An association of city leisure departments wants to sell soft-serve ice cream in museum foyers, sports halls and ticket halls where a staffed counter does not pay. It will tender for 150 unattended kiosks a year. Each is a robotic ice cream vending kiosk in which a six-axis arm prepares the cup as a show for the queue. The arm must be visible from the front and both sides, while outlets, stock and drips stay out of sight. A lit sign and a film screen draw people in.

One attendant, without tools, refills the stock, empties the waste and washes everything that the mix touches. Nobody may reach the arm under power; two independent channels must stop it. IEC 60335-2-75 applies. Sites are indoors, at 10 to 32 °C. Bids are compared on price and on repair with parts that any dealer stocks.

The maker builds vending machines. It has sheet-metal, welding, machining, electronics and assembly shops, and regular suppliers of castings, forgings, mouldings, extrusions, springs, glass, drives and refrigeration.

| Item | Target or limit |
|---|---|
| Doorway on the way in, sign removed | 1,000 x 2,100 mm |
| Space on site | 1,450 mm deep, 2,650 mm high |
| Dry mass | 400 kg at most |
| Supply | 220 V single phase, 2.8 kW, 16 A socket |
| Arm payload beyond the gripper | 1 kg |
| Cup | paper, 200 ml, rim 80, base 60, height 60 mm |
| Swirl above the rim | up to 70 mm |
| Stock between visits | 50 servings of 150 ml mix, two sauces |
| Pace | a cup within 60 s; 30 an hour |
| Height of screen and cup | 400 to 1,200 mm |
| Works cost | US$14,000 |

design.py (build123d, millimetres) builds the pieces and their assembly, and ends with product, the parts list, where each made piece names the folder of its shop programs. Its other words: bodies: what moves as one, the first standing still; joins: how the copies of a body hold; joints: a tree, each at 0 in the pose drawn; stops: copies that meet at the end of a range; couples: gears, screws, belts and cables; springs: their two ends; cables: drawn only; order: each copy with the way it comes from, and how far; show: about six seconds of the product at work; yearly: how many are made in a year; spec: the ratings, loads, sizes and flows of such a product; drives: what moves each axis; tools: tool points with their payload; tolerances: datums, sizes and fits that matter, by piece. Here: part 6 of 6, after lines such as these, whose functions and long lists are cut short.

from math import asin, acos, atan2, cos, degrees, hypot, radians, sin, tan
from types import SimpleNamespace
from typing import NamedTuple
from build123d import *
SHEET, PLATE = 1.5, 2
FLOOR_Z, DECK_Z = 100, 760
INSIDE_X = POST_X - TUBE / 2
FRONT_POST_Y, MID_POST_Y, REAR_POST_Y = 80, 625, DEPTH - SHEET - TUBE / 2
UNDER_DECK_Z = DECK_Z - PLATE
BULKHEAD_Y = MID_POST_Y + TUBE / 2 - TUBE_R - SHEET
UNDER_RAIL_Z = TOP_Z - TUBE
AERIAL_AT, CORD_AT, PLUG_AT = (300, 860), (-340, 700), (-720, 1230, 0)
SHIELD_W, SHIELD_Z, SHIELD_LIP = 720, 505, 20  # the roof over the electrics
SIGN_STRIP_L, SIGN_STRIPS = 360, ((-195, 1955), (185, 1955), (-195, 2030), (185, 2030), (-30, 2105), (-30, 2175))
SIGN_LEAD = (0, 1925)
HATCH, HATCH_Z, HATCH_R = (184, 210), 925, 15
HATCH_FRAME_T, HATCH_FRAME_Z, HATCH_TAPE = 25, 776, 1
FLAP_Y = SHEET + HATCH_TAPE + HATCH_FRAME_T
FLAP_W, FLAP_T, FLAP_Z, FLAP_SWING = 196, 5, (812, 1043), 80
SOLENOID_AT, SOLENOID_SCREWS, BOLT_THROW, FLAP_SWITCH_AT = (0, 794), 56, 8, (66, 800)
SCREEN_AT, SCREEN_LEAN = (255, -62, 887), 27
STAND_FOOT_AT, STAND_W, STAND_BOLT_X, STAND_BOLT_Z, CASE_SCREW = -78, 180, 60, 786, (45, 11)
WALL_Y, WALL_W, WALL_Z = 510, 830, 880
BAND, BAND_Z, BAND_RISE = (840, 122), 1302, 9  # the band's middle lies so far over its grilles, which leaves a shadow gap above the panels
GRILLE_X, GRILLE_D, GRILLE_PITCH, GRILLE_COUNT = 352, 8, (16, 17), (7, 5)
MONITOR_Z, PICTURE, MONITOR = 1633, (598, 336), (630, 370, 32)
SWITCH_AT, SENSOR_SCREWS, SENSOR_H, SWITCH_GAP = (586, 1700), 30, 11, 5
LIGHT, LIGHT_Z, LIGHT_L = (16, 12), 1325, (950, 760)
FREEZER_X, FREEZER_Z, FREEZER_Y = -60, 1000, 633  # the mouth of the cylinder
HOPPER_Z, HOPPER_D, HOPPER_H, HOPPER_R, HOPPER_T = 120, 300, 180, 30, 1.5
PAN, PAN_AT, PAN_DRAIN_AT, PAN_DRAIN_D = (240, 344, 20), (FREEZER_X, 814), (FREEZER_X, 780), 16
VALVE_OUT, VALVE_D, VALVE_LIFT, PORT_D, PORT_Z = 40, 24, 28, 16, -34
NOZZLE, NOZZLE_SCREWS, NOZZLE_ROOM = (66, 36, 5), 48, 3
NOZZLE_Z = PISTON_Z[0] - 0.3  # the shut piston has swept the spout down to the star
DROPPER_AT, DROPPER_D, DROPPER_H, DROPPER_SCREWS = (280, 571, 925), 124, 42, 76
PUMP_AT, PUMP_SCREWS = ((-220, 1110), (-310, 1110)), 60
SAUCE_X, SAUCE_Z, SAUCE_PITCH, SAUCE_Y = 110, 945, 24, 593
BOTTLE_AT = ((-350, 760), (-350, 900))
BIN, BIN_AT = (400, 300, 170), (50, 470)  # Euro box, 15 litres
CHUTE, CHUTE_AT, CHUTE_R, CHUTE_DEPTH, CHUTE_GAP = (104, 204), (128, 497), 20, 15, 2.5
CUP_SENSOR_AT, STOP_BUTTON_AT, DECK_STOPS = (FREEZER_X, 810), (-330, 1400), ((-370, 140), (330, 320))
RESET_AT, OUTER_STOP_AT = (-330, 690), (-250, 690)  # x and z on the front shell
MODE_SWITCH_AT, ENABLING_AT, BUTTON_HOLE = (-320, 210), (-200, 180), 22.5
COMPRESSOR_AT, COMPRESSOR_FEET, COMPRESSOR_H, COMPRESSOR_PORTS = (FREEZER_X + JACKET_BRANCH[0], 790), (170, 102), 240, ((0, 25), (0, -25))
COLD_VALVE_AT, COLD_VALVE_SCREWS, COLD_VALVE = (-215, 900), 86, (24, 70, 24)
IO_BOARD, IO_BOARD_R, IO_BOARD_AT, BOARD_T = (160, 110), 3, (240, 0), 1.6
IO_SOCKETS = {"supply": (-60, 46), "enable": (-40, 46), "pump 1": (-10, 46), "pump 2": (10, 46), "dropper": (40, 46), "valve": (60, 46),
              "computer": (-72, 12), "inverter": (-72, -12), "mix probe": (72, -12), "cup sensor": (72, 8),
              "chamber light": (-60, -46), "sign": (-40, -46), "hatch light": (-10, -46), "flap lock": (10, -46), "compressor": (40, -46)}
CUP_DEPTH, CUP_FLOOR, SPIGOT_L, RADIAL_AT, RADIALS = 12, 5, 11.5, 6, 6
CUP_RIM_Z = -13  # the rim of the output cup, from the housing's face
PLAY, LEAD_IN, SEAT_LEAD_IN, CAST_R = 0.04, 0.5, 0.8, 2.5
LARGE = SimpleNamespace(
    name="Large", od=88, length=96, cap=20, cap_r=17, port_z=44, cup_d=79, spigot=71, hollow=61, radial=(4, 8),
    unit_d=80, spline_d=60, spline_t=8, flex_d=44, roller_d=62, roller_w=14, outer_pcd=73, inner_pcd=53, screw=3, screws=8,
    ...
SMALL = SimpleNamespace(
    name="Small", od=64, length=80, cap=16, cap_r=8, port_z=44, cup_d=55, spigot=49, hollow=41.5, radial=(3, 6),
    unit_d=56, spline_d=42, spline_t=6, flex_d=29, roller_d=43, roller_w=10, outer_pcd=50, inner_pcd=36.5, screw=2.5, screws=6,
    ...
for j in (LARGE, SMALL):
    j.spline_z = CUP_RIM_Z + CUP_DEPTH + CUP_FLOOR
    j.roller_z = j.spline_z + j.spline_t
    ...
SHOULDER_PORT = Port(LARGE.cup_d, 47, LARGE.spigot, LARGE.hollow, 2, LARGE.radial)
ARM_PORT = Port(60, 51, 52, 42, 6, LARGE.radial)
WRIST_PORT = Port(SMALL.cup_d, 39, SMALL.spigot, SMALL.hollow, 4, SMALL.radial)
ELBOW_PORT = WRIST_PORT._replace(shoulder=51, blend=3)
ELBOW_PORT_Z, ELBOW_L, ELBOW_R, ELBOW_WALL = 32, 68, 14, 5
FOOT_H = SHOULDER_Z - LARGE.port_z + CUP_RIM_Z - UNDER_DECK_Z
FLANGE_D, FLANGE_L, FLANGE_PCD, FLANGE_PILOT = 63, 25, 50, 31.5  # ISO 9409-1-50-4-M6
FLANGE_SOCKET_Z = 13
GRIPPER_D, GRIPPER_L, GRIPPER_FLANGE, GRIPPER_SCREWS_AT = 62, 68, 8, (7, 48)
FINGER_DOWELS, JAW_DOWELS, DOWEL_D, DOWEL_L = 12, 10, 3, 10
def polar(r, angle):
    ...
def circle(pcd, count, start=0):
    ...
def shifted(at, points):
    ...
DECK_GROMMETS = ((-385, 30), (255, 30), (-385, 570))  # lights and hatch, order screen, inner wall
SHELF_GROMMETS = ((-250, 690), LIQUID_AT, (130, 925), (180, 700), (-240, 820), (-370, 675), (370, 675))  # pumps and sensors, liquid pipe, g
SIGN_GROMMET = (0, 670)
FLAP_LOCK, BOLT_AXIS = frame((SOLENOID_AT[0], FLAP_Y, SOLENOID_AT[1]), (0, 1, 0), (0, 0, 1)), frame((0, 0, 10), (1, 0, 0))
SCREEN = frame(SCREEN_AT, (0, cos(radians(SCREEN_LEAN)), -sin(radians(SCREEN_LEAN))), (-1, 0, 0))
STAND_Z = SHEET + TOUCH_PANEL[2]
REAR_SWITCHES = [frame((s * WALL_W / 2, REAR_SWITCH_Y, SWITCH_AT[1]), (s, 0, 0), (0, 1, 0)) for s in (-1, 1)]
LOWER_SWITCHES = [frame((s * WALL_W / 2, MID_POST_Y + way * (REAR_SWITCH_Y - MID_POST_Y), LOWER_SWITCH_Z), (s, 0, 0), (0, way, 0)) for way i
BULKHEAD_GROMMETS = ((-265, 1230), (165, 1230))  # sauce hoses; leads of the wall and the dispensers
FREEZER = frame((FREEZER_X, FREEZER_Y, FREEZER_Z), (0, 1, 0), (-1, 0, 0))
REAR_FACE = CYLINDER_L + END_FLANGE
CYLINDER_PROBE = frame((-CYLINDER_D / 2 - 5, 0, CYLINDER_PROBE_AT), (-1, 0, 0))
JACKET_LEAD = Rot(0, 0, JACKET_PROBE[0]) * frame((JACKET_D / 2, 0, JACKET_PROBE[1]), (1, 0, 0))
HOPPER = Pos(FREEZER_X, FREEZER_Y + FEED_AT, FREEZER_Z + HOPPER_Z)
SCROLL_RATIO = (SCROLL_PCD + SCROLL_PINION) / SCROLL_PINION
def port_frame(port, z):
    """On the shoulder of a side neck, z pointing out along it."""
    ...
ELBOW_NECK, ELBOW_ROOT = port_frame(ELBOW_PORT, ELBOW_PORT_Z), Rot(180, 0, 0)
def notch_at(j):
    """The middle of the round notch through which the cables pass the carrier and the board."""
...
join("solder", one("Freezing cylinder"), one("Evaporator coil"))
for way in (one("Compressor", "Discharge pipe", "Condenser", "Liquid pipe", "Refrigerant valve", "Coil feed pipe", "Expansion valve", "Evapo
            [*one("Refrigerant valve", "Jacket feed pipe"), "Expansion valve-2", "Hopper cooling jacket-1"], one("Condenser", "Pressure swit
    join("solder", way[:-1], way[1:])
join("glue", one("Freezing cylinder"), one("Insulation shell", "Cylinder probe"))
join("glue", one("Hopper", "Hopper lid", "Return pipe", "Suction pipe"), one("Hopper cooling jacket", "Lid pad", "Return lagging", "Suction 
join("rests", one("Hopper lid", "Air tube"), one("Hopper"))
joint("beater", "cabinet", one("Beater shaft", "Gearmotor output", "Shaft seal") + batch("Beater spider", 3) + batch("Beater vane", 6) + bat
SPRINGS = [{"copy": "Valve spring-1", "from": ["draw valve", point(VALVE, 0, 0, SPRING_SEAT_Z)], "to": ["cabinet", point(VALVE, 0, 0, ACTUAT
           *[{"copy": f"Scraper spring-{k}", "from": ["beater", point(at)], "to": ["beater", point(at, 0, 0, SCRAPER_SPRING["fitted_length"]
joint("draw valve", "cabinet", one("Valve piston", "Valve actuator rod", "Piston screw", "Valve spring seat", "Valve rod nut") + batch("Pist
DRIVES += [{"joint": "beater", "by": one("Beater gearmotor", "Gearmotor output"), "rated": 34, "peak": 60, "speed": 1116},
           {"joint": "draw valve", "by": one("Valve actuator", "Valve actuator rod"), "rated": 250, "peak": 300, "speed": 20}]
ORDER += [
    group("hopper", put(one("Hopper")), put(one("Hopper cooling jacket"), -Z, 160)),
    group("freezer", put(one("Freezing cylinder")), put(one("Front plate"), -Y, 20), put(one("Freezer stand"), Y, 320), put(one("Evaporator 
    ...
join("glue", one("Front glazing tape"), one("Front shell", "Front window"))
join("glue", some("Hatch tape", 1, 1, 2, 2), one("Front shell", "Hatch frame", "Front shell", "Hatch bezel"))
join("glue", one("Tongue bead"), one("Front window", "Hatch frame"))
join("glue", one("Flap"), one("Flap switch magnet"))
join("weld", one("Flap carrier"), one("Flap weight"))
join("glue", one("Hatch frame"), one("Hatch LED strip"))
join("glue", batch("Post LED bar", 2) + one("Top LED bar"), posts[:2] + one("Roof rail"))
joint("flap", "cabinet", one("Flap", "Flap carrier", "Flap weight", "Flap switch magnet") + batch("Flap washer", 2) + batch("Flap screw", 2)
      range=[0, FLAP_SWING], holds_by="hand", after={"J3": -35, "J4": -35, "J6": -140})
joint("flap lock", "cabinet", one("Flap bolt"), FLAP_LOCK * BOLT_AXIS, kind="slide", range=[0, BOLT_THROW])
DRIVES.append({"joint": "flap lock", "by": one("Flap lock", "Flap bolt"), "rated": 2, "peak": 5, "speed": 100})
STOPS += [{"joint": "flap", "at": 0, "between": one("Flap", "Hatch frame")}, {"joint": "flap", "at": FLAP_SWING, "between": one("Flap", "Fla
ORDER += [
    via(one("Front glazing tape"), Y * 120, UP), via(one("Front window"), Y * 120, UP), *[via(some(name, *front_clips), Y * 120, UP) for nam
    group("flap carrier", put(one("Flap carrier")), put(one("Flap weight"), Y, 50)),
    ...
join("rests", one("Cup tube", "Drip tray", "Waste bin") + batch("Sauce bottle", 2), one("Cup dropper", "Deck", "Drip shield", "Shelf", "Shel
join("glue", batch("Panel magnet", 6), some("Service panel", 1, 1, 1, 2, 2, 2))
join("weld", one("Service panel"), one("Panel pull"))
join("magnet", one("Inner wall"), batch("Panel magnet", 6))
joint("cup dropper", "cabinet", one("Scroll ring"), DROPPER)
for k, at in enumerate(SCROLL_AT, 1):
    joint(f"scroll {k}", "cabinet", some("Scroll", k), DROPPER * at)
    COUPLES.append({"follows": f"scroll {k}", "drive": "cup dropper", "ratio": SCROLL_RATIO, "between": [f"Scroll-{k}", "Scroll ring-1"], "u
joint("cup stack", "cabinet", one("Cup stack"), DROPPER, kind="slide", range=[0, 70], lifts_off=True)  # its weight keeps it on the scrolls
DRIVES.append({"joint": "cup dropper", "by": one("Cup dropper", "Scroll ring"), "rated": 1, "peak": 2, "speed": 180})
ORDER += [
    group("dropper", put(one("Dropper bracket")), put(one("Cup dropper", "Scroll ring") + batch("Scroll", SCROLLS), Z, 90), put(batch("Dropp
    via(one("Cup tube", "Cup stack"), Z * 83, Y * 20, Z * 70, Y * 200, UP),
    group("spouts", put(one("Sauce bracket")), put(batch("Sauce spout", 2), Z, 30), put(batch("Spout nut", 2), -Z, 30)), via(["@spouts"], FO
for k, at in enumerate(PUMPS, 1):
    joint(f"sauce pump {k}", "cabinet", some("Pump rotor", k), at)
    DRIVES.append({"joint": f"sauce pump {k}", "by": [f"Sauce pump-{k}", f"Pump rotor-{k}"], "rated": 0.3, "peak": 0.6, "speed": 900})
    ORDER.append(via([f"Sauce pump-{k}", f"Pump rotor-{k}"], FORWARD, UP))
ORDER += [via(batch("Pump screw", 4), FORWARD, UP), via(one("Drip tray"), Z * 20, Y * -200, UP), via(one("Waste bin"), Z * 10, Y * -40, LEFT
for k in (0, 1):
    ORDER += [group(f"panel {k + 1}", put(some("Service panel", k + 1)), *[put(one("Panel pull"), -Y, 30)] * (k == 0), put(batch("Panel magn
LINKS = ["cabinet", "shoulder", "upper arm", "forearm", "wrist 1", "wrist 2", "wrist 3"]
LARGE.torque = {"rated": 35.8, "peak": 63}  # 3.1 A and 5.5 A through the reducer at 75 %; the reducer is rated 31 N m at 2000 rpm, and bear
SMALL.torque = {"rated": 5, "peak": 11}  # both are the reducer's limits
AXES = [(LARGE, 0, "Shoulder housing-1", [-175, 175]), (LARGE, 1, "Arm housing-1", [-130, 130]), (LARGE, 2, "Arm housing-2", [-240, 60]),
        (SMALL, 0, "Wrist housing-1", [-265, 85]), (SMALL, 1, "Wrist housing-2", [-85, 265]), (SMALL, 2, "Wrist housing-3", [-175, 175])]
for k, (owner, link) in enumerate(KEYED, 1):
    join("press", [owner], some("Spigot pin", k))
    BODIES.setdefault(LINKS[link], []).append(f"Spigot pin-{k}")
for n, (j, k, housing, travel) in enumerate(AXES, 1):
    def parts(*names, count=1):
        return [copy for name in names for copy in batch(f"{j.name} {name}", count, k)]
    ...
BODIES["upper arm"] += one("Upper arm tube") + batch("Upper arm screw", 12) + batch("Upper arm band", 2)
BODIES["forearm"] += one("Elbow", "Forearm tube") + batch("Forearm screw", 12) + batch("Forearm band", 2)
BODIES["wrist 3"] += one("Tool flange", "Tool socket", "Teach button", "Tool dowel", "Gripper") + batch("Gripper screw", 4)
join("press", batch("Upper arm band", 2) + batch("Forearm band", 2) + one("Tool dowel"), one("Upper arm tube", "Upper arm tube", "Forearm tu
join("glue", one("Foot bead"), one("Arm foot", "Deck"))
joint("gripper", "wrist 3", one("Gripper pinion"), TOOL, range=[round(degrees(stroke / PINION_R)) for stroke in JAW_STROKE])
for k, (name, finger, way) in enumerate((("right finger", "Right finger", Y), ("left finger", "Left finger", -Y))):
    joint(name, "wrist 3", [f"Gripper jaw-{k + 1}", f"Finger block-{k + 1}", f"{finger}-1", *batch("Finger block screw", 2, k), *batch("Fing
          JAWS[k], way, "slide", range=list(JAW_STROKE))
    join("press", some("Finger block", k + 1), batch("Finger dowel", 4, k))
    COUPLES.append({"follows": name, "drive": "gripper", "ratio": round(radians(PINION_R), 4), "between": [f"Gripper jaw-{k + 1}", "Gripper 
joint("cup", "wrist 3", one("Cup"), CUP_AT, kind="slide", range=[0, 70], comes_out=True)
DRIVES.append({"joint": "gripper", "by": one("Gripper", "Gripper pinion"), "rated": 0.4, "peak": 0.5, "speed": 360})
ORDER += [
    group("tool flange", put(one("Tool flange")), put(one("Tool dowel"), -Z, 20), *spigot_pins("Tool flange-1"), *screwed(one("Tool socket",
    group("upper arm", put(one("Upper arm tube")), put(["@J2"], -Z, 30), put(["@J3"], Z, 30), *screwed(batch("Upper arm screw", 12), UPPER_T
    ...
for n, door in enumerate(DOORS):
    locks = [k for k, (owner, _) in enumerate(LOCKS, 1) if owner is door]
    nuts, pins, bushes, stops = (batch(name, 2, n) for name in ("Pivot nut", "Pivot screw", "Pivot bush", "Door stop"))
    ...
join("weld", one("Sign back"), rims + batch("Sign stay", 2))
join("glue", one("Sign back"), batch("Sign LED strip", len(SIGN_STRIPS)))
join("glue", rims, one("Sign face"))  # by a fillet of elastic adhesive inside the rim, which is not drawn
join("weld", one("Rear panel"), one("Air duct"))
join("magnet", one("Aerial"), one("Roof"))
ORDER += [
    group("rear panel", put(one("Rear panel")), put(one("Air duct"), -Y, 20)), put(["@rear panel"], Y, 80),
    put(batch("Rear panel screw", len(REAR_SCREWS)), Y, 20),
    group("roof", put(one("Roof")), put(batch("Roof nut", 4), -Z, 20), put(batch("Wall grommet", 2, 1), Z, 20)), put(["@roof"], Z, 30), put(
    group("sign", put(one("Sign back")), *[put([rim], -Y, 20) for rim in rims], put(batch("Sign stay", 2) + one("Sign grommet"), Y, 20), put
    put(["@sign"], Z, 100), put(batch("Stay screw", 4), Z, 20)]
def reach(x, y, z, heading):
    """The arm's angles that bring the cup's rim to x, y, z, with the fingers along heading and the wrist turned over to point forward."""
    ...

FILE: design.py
OUTLET, CARRY_Z, DRAW_Z, DIP_Z, HAND_OVER, SWIRL = (FREEZER_X, FREEZER_Y - VALVE_OUT), 840, 850, 790, (0, 245, 823), 8
CHUTE_ENDS = ((555, 58), (438, 30))  # behind and before the wall: y and the fingers' heading, which keeps the elbow off the front window
(BEHIND_WALL, BEFORE_WALL), DIPPED = [[reach(CHUTE_AT[0], y, z, heading) for y, heading in CHUTE_ENDS] for z in (CARRY_Z, DIP_Z)]
AT_HATCH = reach(*HAND_OVER, 260)
SHOW = [{"light": True, "seconds": 0.1}] + [{"move": move, "seconds": seconds} for move, seconds in (
    ({"J1": -30, "J2": -10, "J3": -20, "J4": -30, "J6": -90, "flap lock": BOLT_THROW}, 0.5),  # back from the hatch
    ({"J4": -210, "J5": 180}, 1),  # the wrist turns over
    (AT_HATCH, 0.3), (BEFORE_WALL, 0.7), (BEHIND_WALL, 0.3), (reach(*DROPPER_AT[:2], CARRY_Z, 55), 0.3), ({"cup dropper": 360 / SCROLL_RATIO}, 0.5),
    (BEHIND_WALL, 0.3), (reach(*OUTLET, DRAW_Z + 15, 100), 0.3),
    ({**reach(OUTLET[0] + SWIRL, OUTLET[1] - SWIRL, DRAW_Z + 10, 100), "draw valve": VALVE_LIFT, "beater": 360}, 0.4),
    ({**reach(OUTLET[0] - SWIRL, OUTLET[1] - SWIRL, DRAW_Z + 5, 100), "beater": 600}, 0.3),
    ({**reach(*OUTLET, CARRY_Z, 100), "draw valve": 0, "beater": 960, "fan": 720}, 0.4),
    (BEHIND_WALL, 0.3), ({**reach(SAUCE_X, SAUCE_Y, CARRY_Z, 70), "sauce pump 1": 270, "sauce pump 2": 270}, 0.3),
    *[(pose, 0.2) for pose in (BEHIND_WALL, *DIPPED, BEFORE_WALL)],
    (AT_HATCH, 0.7), ({"flap lock": 0, "gripper": 15}, 0.1), ({"flap": FLAP_SWING}, 0.5))]

# 220 V, 16 A: plug, cord, breaker, terminal block, all 3 x 2.5 mm2. From its fuses to the inverter (beater motor, 4 A; its run contact switches the refrigerant valve),
#   the compressor's relay (5 A, compressor and fan, through the pressure switch) and both supplies. Each of these leads has an earth core; the welded cabinet and the electrical plate
#   have an earth stud each, and the doors, which carry no leads, are bonded by their bronze pivots.
# 48 V, 20 A, 26 A peak, for an arm that takes 12.5 A and 22.7 A at peak: 48 V supply, two contactors in series, the arm controller's soft start, fuse block, all 4 mm2.
#   Four feeders leave it, each behind 6.3 A: one each for J1, J2 and J3 (3.1 A, 5.5 A peak; two cores of 0.34 mm2 and two 3 A contacts a pole),
#   and one for J4 to J6 and the gripper (0.8 A, 1.8 A peak each, 5.9 A in all; three cores of 0.25 mm2 and three 2 A contacts a pole, two beyond J4).
#   An RS-485 pair goes from board to board. Each driver board feeds its own motor, releases its brake and reads both encoder rings, which are absolute and need no homing.
# 24 V, 14.6 A: 24 V supply, fuse block, and a fuse each for computer, router, safety relay, arm controller, monitor and kiosk board. The kiosk board drives the lights,
#   the flap lock, the valve's stepper, the dropper and both pumps, and reads their encoders, the cup sensor and the probes of hopper, cylinder and level.
#   The computer feeds the order screen and the speakers.
# Stop: four buttons, the switches of the eight doors and the flap's switch open the safety relay. It drops both arm contactors, whose mirror contacts it checks,
#   the inverter's torque and the kiosk board's motors. The button on the front leaves the inverter its torque, so that the beater runs on.
#   After a button or a door it waits for the reset switch. With the mode switch on teach, the arm runs slowly
#   at an open door while the enabling switch is held.
# Outside the arm each lead is one sheathed cable with all of its cores, four for each two-channel switch.
# The leads are bundled and tied to the frame; ties and their plugs are not drawn
CABLES = []
BLACK_LEAD, GREY_LEAD, WHITE_LEAD, RED_LEAD, EARTH_LEAD, HOSE = "black rubber", "grey rubber", "white rubber", "red rubber", "#9ac21e rubber", "white rubber"
MAINS_Z, LOW_VOLTS_Z, RISER_Z, DRIP_LOOP = 310, 295, 410, 25


def cable(d, finish, *way):
    """Straight runs from corner to corner, with bends of three diameters' radius. A name on the way is the body that carries what follows."""
    body, corners = "cabinet", []
    for item in way:
        if isinstance(item, str):
            body = item
        else:
            corners.append((body, Vector(item)))
    runs = [(b - a).normalized() for (_, a), (_, b) in zip(corners, corners[1:])]
    through = [(*corners[0], runs[0])]
    for (body, at), before, after in zip(corners[1:], runs, runs[1:]):
        tangent = 3.02 * d * tan(radians(before.get_angle(after)) / 2)
        through += [(body, at - before * tangent, before), (body, at + after * tangent, after)]
    through.append((*corners[-1], runs[-1]))
    apart = [b for a, b in zip(through, through[1:]) if (b[1] - a[1]).length > 1]
    CABLES.append({"d": d, "finish": finish, "through": [[body, [round(v, 2) for v in at], [round(v, 4) for v in run]] for body, at, run in through[:1] + apart]})


def terminal(name, x=0, side=-1):
    """A terminal on one shoulder of a rail device."""
    at, (_, h, depth) = RAIL_DEVICES[name]
    return point(at, x, side * 0.4 * h, 0.8 * depth)


def socket(name):
    return point(PLATE_AT * Pos(*IO_BOARD_AT), *IO_SOCKETS[name], IO_BOARD_Z + BOARD_T + 7)


def over(start, z, *then):
    """Up from start, level at the height z, and up or down to what follows."""
    return [start, (*start[:2], z), (*then[0][:2], z), *then]


def dripping(start, z, *then):
    """Like over, but lowest where it turns up, so that water drips off there and not at the terminal."""
    return [start, (*start[:2], z), (*then[0][:2], z - DRIP_LOOP), *then]


def lane(grommet, k, z):
    """One of six places side by side in a grommet, at the height z."""
    return (*shifted(grommet, circle(9.6, 6))[k], z)


def riser(start, grommet, k, z):
    return dripping(start, RISER_Z + 8 * k, lane(grommet, k, z))


def round_shield(start, y, *then):
    """Out under the drip shield, up past its nearer edge at y, and over to what follows."""
    x = (SHIELD_W / 2 + 25) * (1 if then[0][0] > 0 else -1)
    return [*dripping(start, RISER_Z, (x, y, SHIELD_Z + 60)), (*then[0][:2], SHIELD_Z + 90), *then]


cable(10, BLACK_LEAD, (PLUG_AT[0] + 22.5, PLUG_AT[1], 15), (PLUG_AT[0] + 90, PLUG_AT[1], 15), (-540, 1130, 5), (-560, 860, 5), (*CORD_AT, 5), *over((*CORD_AT, 0), MAINS_Z + 20, terminal("Breaker", 0, 1))[1:])
for d, finish, z, start, end in (
        (9, GREY_LEAD, MAINS_Z, terminal("Breaker", -9), terminal("Terminal block", -8)), (7, GREY_LEAD, MAINS_Z, terminal("Terminal block", 2), terminal("Inverter", -20)),
        (7, GREY_LEAD, MAINS_Z + 8, terminal("Terminal block", 12), terminal("24 V supply", -20, 1)), (7, GREY_LEAD, MAINS_Z + 16, terminal("Terminal block", 24), terminal("48 V supply", -20, 1)),
        (7, GREY_LEAD, MAINS_Z + 60, terminal("Terminal block", 24, 1), (COMPRESSOR_AT[0] + 90, COMPRESSOR_AT[1], FLOOR_Z + 160)),
        *[(8, RED_LEAD, LOW_VOLTS_Z, start, end) for start, end in (
            (terminal("48 V supply"), terminal("Second arm contactor", 0, 1)), (terminal("Second arm contactor", 10), terminal("Arm contactor", -10, 1)),
            (terminal("Arm contactor", 10), terminal("Arm controller", -15)), (terminal("Arm controller", -30, 1), terminal("Fuse block", 20, 1)))],
        (3, GREY_LEAD, LOW_VOLTS_Z, terminal("Safety relay", 14, 1), terminal("Second arm contactor", -12)),
        (6, RED_LEAD, LOW_VOLTS_Z - 10, terminal("24 V supply"), terminal("Fuse block", 0, 1)),
        *[(4, RED_LEAD, LOW_VOLTS_Z + 5 * k, terminal("Fuse block", 6 * k - 27), end) for k, end in enumerate((
            terminal("Router", 0, 1), terminal("Ordering computer", 0, 1), terminal("Safety relay", -6, 1), terminal("Arm controller", 0, 1), socket("supply")))],
        (3, GREY_LEAD, LOW_VOLTS_Z, terminal("Safety relay", 7), terminal("Arm contactor", -12)), (3, GREY_LEAD, LOW_VOLTS_Z - 8, terminal("Safety relay", 0, 1), terminal("Inverter", 20)),
        (3, GREY_LEAD, LOW_VOLTS_Z - 8, terminal("Safety relay", 6, 1), socket("enable")), (4, GREY_LEAD, LOW_VOLTS_Z, terminal("Router"), terminal("Ordering computer", -50)),
        (4, GREY_LEAD, MAINS_Z, terminal("Ordering computer", 50), terminal("Arm controller")), (3, GREY_LEAD, MAINS_Z + 24, terminal("Ordering computer", 50, 1), socket("computer")),
        (3, GREY_LEAD, MAINS_Z + 30, terminal("Inverter", 20, 1), socket("inverter")), (3, GREY_LEAD, MAINS_Z + 36, terminal("Terminal block", 8, 1), socket("compressor"))):
    cable(d, finish, *over(start, z, end))
for stud, x, side in zip(EARTH_STUDS, (-24, -16), (1, -1)):
    cable(3.5, EARTH_LEAD, *over(terminal("Terminal block", x, side), LOW_VOLTS_Z - 20, point(stud, 0, -50, 3), point(stud, 0, -22, 3)))
cable(6, GREY_LEAD, *over(terminal("Terminal block", -8, 1), RISER_Z - 20, point(FAN_AT, 0, 0, 100), point(FAN_AT, 0, 0, 64)))
cable(6, GREY_LEAD, *over(terminal("Terminal block", 16, 1), RISER_Z, point(PRESSURE_SWITCH, -130, -120, 90)), point(PRESSURE_SWITCH, 0, 0, 90), point(PRESSURE_SWITCH, 0, 0, 55))
cable(8, GREY_LEAD, *dripping(terminal("Inverter", -20, 1), RISER_Z + 48, (*SHELF_GROMMETS[2], FREEZER_Z + 35), (SHELF_GROMMETS[2][0], FREEZER_Y + REAR_FACE + 32, FREEZER_Z + 35)))

# Lights, flap lock and order screen
BAR_X, BAR_ENDS, STRIP_AT = INSIDE_X - LIGHT[1] / 2, (LIGHT_Z - LIGHT_L[0] / 2, LIGHT_Z + LIGHT_L[0] / 2), (FLAP_Y - HATCH_FRAME_T / 2, HATCH_FRAME_Z - 3)
cable(4, WHITE_LEAD, *riser(socket("chamber light"), DECK_GROMMETS[0], 2, DECK_Z + 20), *[(-BAR_X, FRONT_POST_Y, z) for z in (DECK_Z + 40, BAR_ENDS[0])])
for s in SIDES:
    cable(4, WHITE_LEAD, (s * BAR_X, FRONT_POST_Y, BAR_ENDS[1]), *[(s * x, FRONT_POST_Y, UNDER_RAIL_Z - LIGHT[1] / 2) for x in (BAR_X, LIGHT_L[1] / 2)])
cable(4, WHITE_LEAD, *riser(socket("hatch light"), DECK_GROMMETS[0], 5, STRIP_AT[1]), (-HATCH[0], *STRIP_AT), (-HATCH[0] / 2, *STRIP_AT))
cable(4, WHITE_LEAD, *riser(socket("flap lock"), DECK_GROMMETS[0], 0, SOLENOID_AT[1]), point(FLAP_LOCK, 0, -20, 12))
cable(4, GREY_LEAD, *riser(terminal("Safety relay", 0, -0.82), DECK_GROMMETS[1], 3, FLAP_SWITCH_AT[1]), point(FLAP_SWITCH, 0, 40, 8.5), point(FLAP_SWITCH, 0, 10, 8.5))
cable(4, WHITE_LEAD, *dripping(terminal("Ordering computer", 30), RISER_Z, (*DECK_GROMMETS[1], STAND_BOLT_Z), (SCREEN_AT[0], -28, STAND_BOLT_Z), point(SCREEN, 0, 0, STAND_Z + 18), point(SCREEN, 0, 0, STAND_Z)))
STRIP_FACE, STRIP_ARCH = -PLATE - 6, -PLATE - 19
STRIP_ENDS = [[(min(max(0, x - SIGN_STRIP_L / 2 + 20), x + SIGN_STRIP_L / 2 - 20) + s * 8, z) for s in SIDES] for x, z in SIGN_STRIPS]
cable(4, BLACK_LEAD, *riser(socket("sign"), SHELF_GROMMETS[0], 1, UNDER_RAIL_Z - 20), *[(*SIGN_GROMMET, z) for z in (UNDER_RAIL_Z - 20, SIGN_LEAD[1])],
      *[(0, y, z) for y, z in ((630, SIGN_LEAD[1]), (560, ROOF_Z + 2.1), (100, ROOF_Z + 2.1), (30, SIGN_LEAD[1]), (STRIP_ARCH, SIGN_LEAD[1]))], *[(STRIP_ENDS[0][0][0], y, STRIP_ENDS[0][0][1]) for y in (STRIP_ARCH, STRIP_FACE)])
for (_, (x0, z0)), ((x1, z1), _) in zip(STRIP_ENDS, STRIP_ENDS[1:]):
    cable(4, WHITE_LEAD, (x0, STRIP_FACE, z0), (x0, STRIP_ARCH, z0), (x1, STRIP_ARCH, z1), (x1, STRIP_FACE, z1))

# Behind the inner wall
MONITOR_FOOT, ALONG_WALL = MONITOR_Z - MONITOR[1] / 2, WALL_Y + SHEET + 6.5
for k, start, x in ((0, terminal("Ordering computer", -30, 1), -230), (1, terminal("Fuse block", 3), -260)):
    cable(4, BLACK_LEAD, *riser(start, DECK_GROMMETS[2], k, MONITOR_FOOT - 50), *[(x, WALL_Y + 20, z) for z in (MONITOR_FOOT - 50, MONITOR_FOOT)])
for k, s in ((4, -1), (5, 1)):
    z = BAND_Z + 20 * k
    cable(3, BLACK_LEAD, *riser(terminal("Ordering computer", 10 * s - 20), DECK_GROMMETS[2], k, z), *[(-GRILLE_X, ALONG_WALL, z)] * (s > 0), *[(s * GRILLE_X + 15, ALONG_WALL, at) for at in (z, BAND_Z + 21)])
cable(4, GREY_LEAD, *riser(terminal("Safety relay", -7), DECK_GROMMETS[2], 2, SWITCH_AT[1] - 60), *[(-WALL_W / 2 + x, SWITCH_AT[0], SWITCH_AT[1] - z) for x, z in ((15, 30), (15, 0), (0, 0))])
cable(4, GREY_LEAD, *riser(terminal("Safety relay", -2), DECK_GROMMETS[2], 3, UNDER_RAIL_Z - 20), (WALL_W / 2 - 15, SWITCH_AT[0], UNDER_RAIL_Z - 20), (WALL_W / 2 - 15, *SWITCH_AT), (WALL_W / 2, *SWITCH_AT))

# Buttons on the deck, the drip shield and the front, and the switches of the lower doors
for x, (at, y) in zip((-18, 18), zip(DECK_STOPS, (200, 320))):
    cable(4, GREY_LEAD, *round_shield(terminal("Safety relay", x), y, (*at, DECK_Z - 40)))

cable(4, GREY_LEAD, *dripping(terminal("Safety relay", 13), RISER_Z, (*MODE_SWITCH_AT, SHIELD_Z - 40)))
for x, side, y, at in ((-13, -1, 150, RESET_AT), (-10, -0.82, 130, OUTER_STOP_AT)):
    cable(4, GREY_LEAD, *round_shield(terminal("Safety relay", x, side), y, (at[0], 85, at[1]), (at[0], 40, at[1])))
for k, ((x, side), at) in enumerate(zip(((-20, 0.82), (20, 0.82), (-20, -0.82), (0, 0.82)), LOWER_SWITCHES)):
    cable(4, GREY_LEAD, *dripping(terminal("Safety relay", x, side), MAINS_Z + 40 + 5 * k, point(at, 0, 0, -45), point(at)))
cable(5, BLACK_LEAD, *dripping(terminal("Safety relay", -18, 1), RISER_Z, (-SHIELD_W / 2 - 25, ENABLING_AT[1], SHIELD_Z + 18)), (ENABLING_AT[0] - 70, ENABLING_AT[1], SHIELD_Z + 18))  # a coiled cord

# Rear bay
for x, grommet, at in zip((-12, 19), SHELF_GROMMETS[5:], REAR_SWITCHES):
    cable(4, GREY_LEAD, *dripping(terminal("Safety relay", x, 1), RISER_Z, (*grommet, SWITCH_AT[1] - 80)), point(at, 0, 0, -45), point(at))
STOP_X, STOP_Z = BULKHEAD_GROMMETS[0][0], BULKHEAD_GROMMETS[0][1] + 5.5
cable(4, GREY_LEAD, *riser(terminal("Safety relay", 2.5), SHELF_GROMMETS[0], 2, STOP_Z), (STOP_X, BULKHEAD_Y + 20, STOP_Z), (STOP_X, BULKHEAD_Y - 70, STOP_Z),
      *[(STOP_BUTTON_AT[0], BULKHEAD_Y + SHEET - y, STOP_BUTTON_AT[1]) for y in (70, 40)])
cable(5, GREY_LEAD, *dripping(terminal("Inverter", 0, 1), RISER_Z + 48, (*SHELF_GROMMETS[4], DECK_Z + 45)), (COLD_VALVE_AT[0], COLD_VALVE_AT[1] - 15, DECK_Z + 45))
cable(3, GREY_LEAD, *riser(socket("cup sensor"), SHELF_GROMMETS[0], 5, CUP_SENSOR_AT[1]), *[(x, BULKHEAD_Y + y, CUP_SENSOR_AT[1]) for x, y in ((-200, 14), (CUP_SENSOR_AT[0], 14), (CUP_SENSOR_AT[0], 0))])
for n, ((x, z), k) in enumerate(zip(PUMP_AT, (0, 4)), 1):
    cable(3.5, GREY_LEAD, *riser(socket(f"pump {n}"), SHELF_GROMMETS[0], k, z - 100), (x, BULKHEAD_Y + 40, z - 50), (x, BULKHEAD_Y + 40, z - 15))
cable(3, GREY_LEAD, *riser(socket("mix probe"), SHELF_GROMMETS[0], 3, point(HOPPER * JACKET_LEAD)[2]), point(HOPPER * JACKET_LEAD, 0, 0, 60), point(HOPPER * JACKET_LEAD))
for k, at, out in ((2, FREEZER * CYLINDER_PROBE, 60), (4, LEVEL_PROBE * END_ON * Pos(0, 0, 12), 40)):
    cable(3, GREY_LEAD, *riser(socket("mix probe"), SHELF_GROMMETS[3], k, point(at, 0, 0, out)[2]), point(at, 0, 0, out), point(at))
THROUGH_X, THROUGH_Z = BULKHEAD_GROMMETS[1]
cable(4, GREY_LEAD, *riser(socket("valve"), SHELF_GROMMETS[3], 3, THROUGH_Z), *[(x, y, THROUGH_Z) for x, y in ((THROUGH_X - 4, BULKHEAD_Y + 25), (THROUGH_X - 4, OUTLET[1] + 12), (OUTLET[0] + 21, OUTLET[1] + 12))])
cable(4, GREY_LEAD, *riser(socket("dropper"), SHELF_GROMMETS[3], 0, THROUGH_Z), (THROUGH_X + 4, BULKHEAD_Y + 25, THROUGH_Z), (THROUGH_X + 4, DROPPER_AT[1], THROUGH_Z),
      (DROPPER_AT[0] - 80, DROPPER_AT[1], THROUGH_Z), point(DROPPER, -80, 0, DROPPER_H + 50))
cable(3, BLACK_LEAD, *riser(terminal("Router", -15), SHELF_GROMMETS[3], 1, UNDER_RAIL_Z - 20), (*AERIAL_AT, UNDER_RAIL_Z - 20), *[(AERIAL_AT[0] + x, AERIAL_AT[1] + y, ROOF_Z + z) for x, y, z in (
    (0, 0, 70), (0, 30, 110), (20, 90, 120), (50, 150, 100), (50, 170, 70), (30, 140, 55), (0, 100, 65), (-20, 70, 45), (-10, 90, 10), (0, 130, 4), (0, 177, 4))])

cable(12, HOSE, point(PAN_DRAIN, 0, 0, -28), *[(PAN_DRAIN_AT[0], y, SHIELD_Z + BIN[2] + z) for y, z in ((PAN_DRAIN_AT[1], 18), (BIN_AT[1] + BIN[1] / 2 - 15, 8))])
for k, (bottle, (x, z), spout) in enumerate(zip(BOTTLE_AT, PUMP_AT[::-1], SPOUTS)):
    hose_x, hose_z = BULKHEAD_GROMMETS[0][0] + 7 * k - 3.5, BULKHEAD_GROMMETS[0][1]
    cable(6, HOSE, *over((*bottle, DECK_Z + 8), hose_z, (hose_x, BULKHEAD_Y + 60, hose_z))[:-1], (hose_x, BULKHEAD_Y - 23, hose_z), (x, BULKHEAD_Y - 23, z + 70), (x, BULKHEAD_Y - 23, z + 23))
    cable(6, HOSE, (x, BULKHEAD_Y - 28, z - 16), *over((x, SAUCE_Y - 10, z - 16), THROUGH_Z + 90 - 15 * k, point(spout, 0, 0, 18)))


# Arm: PTFE cores without a sheath, clamped nowhere between their plugs and laid untwisted in the middle of each joint's range.
def arch(j, at, name, d, start, pin=(0, 0)):
    """From a point under the cap over to one of the board's sockets."""
    (plug,), z = shifted(j.sockets[name], [pin]), j.board_z + BOARD_T + j.plug
    return [point(at, *start, z + 3.02 * d), point(at, *plug, z + 3.02 * d), point(at, *plug, z)]


def by_shaft(j, at, d, aside=(0, 0)):
    return arch(j, at, "shaft", d, aside)


def up_passage(j, at, aside=(0, 0)):
    (x0, z0), (x1, z1), _ = j.passage
    x, slope, (dx, y) = notch_at(j)[0], (z1 - z0) / (x1 - x0), aside
    return [point(at, x0 + dx + (j.port_z - z0) / slope, y, j.port_z), point(at, x + dx, y, z0 + (x - x0) * slope)]


def by_neck(j, at, d, aside=(0, 0)):
    return [*up_passage(j, at, aside), *arch(j, at, "neck", d, *shifted(notch_at(j), [aside]))]


def past_board(at, y):
    """A feeder for a later joint: from the shaft of a large joint over its board, and out by its neck."""
    z = LARGE.board_z + BOARD_T + LARGE.plug + 3 * FEEDER
    return [point(at, 0, y, z), point(at, notch_at(LARGE)[0] - LANE, y, z), *up_passage(LARGE, at, (-LANE, y))[::-1]]


def slack_turn(at, z0, z1, r):
    """One loose turn round a joint's axis, which winds and unwinds as the joint moves."""
    corners = [(0, 0), (r, 0), (r, r), (-r, r), (-r, -r), (0, -r), (0, 0)]
    return [point(at, x, y, z0 + (z1 - z0) * k / 6) for k, (x, y) in enumerate(corners)]


def cores(count, d, *way):
    """Single cores side by side along one way."""
    corners = [Vector(item) for item in way if not isinstance(item, str)]
    runs = [(b - a).normalized() for a, b in zip(corners, corners[1:])]
    for start in circle(1.05 * d / sin(radians(180 / count)), count):
        line = [Plane(corners[0], z_dir=runs[0]).from_local_coords(start)]
        for corner, before, after in zip(corners[1:], runs, runs[1:] + runs[-1:]):
            line.append(line[-1] + before * ((corner - line[-1]).dot(before + after) / before.dot(before + after)))
        cable(d, BLACK_LEAD, *[item if isinstance(item, str) else line.pop(0) for item in way])


FEEDER, PAIR, CORE, LANE = 2.7, 1.6, 0.9, 2.9
WRIST_ARCH = 2 * CORE
TO_J2, TO_J3 = ["shoulder", *past_board(J1, LANE), "upper arm"], ["shoulder", *past_board(J1, -LANE), "upper arm", *past_board(J2, LANE)]
TO_J4 = ["shoulder", *past_board(J1, 0), "upper arm", *past_board(J2, 0), *past_board(J3, 0)[::-1], "forearm", *slack_turn(ELBOW, 2, 12, 20), point(ELBOW, 0, 0, ELBOW_PORT_Z)]
for d, start, aside, way in ((FEEDER, terminal("Fuse block", 9), (-LANE, 0), ["shoulder", *by_shaft(LARGE, J1, FEEDER, (-LANE, 0))]),
                             (FEEDER, terminal("Fuse block", 15), (0, LANE), [*TO_J2, *by_shaft(LARGE, J2, FEEDER, (0, -LANE))]),
                             (FEEDER, terminal("Fuse block", 21), (0, -LANE), [*TO_J3, *by_neck(LARGE, J3, FEEDER, (-LANE, -LANE))]),
                             (FEEDER, terminal("Fuse block", 27), (0, 0), [*TO_J4, *by_neck(SMALL, J4, FEEDER)]),
                             (PAIR, terminal("Arm controller", 30), (LANE, 0), ["shoulder", *by_shaft(LARGE, J1, PAIR, (LANE, 0))])):
    under = (*point(J1, *aside, 0)[:2], UNDER_DECK_Z - 100)
    cable(d, BLACK_LEAD, *round_shield(start, under[1], under), *way)
cable(PAIR, GREY_LEAD, "shoulder", *by_neck(LARGE, J1, PAIR)[:0:-1], "upper arm", point(J2, LANE, 0, CUP_RIM_Z + 2), *by_shaft(LARGE, J2, PAIR, (LANE, 0)))
cable(PAIR, GREY_LEAD, "upper arm", *by_neck(LARGE, J2, PAIR)[::-1], *by_neck(LARGE, J3, PAIR))
cable(PAIR, GREY_LEAD, "upper arm", *by_shaft(LARGE, J3, PAIR, (-LANE, 0))[::-1], point(J3, -LANE, 0, -3), "forearm", *slack_turn(ELBOW, 5, 15, 16), point(ELBOW, 0, 0, ELBOW_PORT_Z - LANE), *by_neck(SMALL, J4, PAIR, (-2.2, 0)))
for before, after, links in ((J4, J5, LINKS[3:5]), (J5, J6, LINKS[4:6])):
    cores(6, CORE, links[0], *by_shaft(SMALL, before, WRIST_ARCH)[::-1], links[1], *slack_turn(after * port_frame(WRIST_PORT, SMALL.port_z), 6, 0, 11), *by_neck(SMALL, after, WRIST_ARCH))
cores(4, CORE, "wrist 2", *by_shaft(SMALL, J6, WRIST_ARCH)[::-1], "wrist 3", *slack_turn(TOOL, FLANGE_L + 6, FLANGE_L, 11), point(TOOL, 0, 0, FLANGE_SOCKET_Z), point(TOOL * TOOL_SOCKET, 0, 0, -10))
cable(4, BLACK_LEAD, "wrist 3", point(TOOL * TOOL_SOCKET, 0, 0, 17), *[point(TOOL, 0, y, z) for y, z in ((66, FLANGE_SOCKET_Z), (66, -20), (50, -40), (GRIPPER_D / 2, -40))])
for z in (FLANGE_SOCKET_Z - 0.6, FLANGE_SOCKET_Z + 0.6):
    cable(1, BLACK_LEAD, "wrist 3", *[point(TOOL, x, y, z) for x, y in ((FLANGE_D / 2 - 10, 0), (10, 0), (1.2, 12), (1.2, FLANGE_D / 2 - 10))])
for n, (j, k, *_) in enumerate(AXES, 1):
    at, x, link = j.cases[k], notch_at(j)[0], LINKS[n if n <= 2 else n - 1]
    phases = [("motor", FEEDER / 2 + (i + 0.5) * j.wire, j.stator[0] / 2 - 1.8, j.carrier_z - 3.2, ((i - 1) * j.phase_pitch, 0)) for i in range(3)]
    coil = [("brake", -FEEDER / 2 - (i + 0.5) * j.wire, j.brake[0] / 2 - 0.2, j.brake_z + 6, (0, (0.5 - i) * j.pin_pitch)) for i in range(2)]
    for name, y, r, z, pin in phases + coil:
        cable(j.wire, RED_LEAD, link, point(at, (r * r - y * y) ** 0.5, y, z), point(at, x, y, z), *arch(j, at, name, j.wire, (x, y), pin))

# ================================================================ sizes that are held closer than usual: the spigots of the arm, and the fingers' dowel holes
TOLERANCES = {name: {"features": [{"at": point(at, *polar((d - PLAY) / 2, 30), RADIAL_AT), "size": "h8"} for at, d in spigots]} for name, spigots in (
    ("Arm foot", [(Pos(0, 0, FOOT_H), LARGE.spigot)]), ("Elbow", [(ELBOW_ROOT, LARGE.spigot), (ELBOW_NECK, ELBOW_PORT.spigot)]),
    *[(f"{kind} housing", [(port_frame(port, j.port_z), port.spigot)]) for kind, j, port in (("Shoulder", LARGE, SHOULDER_PORT), ("Arm", LARGE, ARM_PORT), ("Wrist", SMALL, WRIST_PORT))])}
for name, places in (("Finger block", FINGER_DOWEL_AT), ("Right finger", finger_holes(1)[1].places), ("Left finger", finger_holes(-1)[1].places)):
    TOLERANCES[name] = {"features": [{"at": point(at, 0, 0, -DOWEL_L / 4), "size": "H7", "position": 0.04} for at in places]}

product = {
    "name": "Robotic ice cream vending kiosk with a six-axis arm",
    "yearly": 150,
    "pieces": PIECES,
    "bodies": BODIES,
    "joins": JOINS,
    "joints": JOINTS,
    "stops": STOPS,
    "couples": COUPLES,
    "springs": SPRINGS,
    "drives": DRIVES,
    "tools": [{"on": "Tool flange-1", "at": point(TOOL), "payload_kg": 1}],
    "cables": CABLES,
    "order": ORDER,
    "show": SHOW,
    "tolerances": TOLERANCES,
    "spec": {"size": [None, None, 2375], "grams": 330000, "volts": 220, "watts": 2800,
             "flows": [{"of": "ice cream mix", "bar": 0.5, "in": point(FEED, 0, 0, HOPPER_Z - 10), "out": point(VALVE, 0, 0, NOZZLE_Z - NOZZLE[2] / 2),
                        "open": {"draw valve": VALVE_LIFT}, "shut": {"draw valve": 0}, "bore": 8}],
             "mates": [["Monitor strap-1", "VESA 100"], ["Screen stand-1", "VESA 75"], ["Tool flange-1", "PCD 50"]]},
}
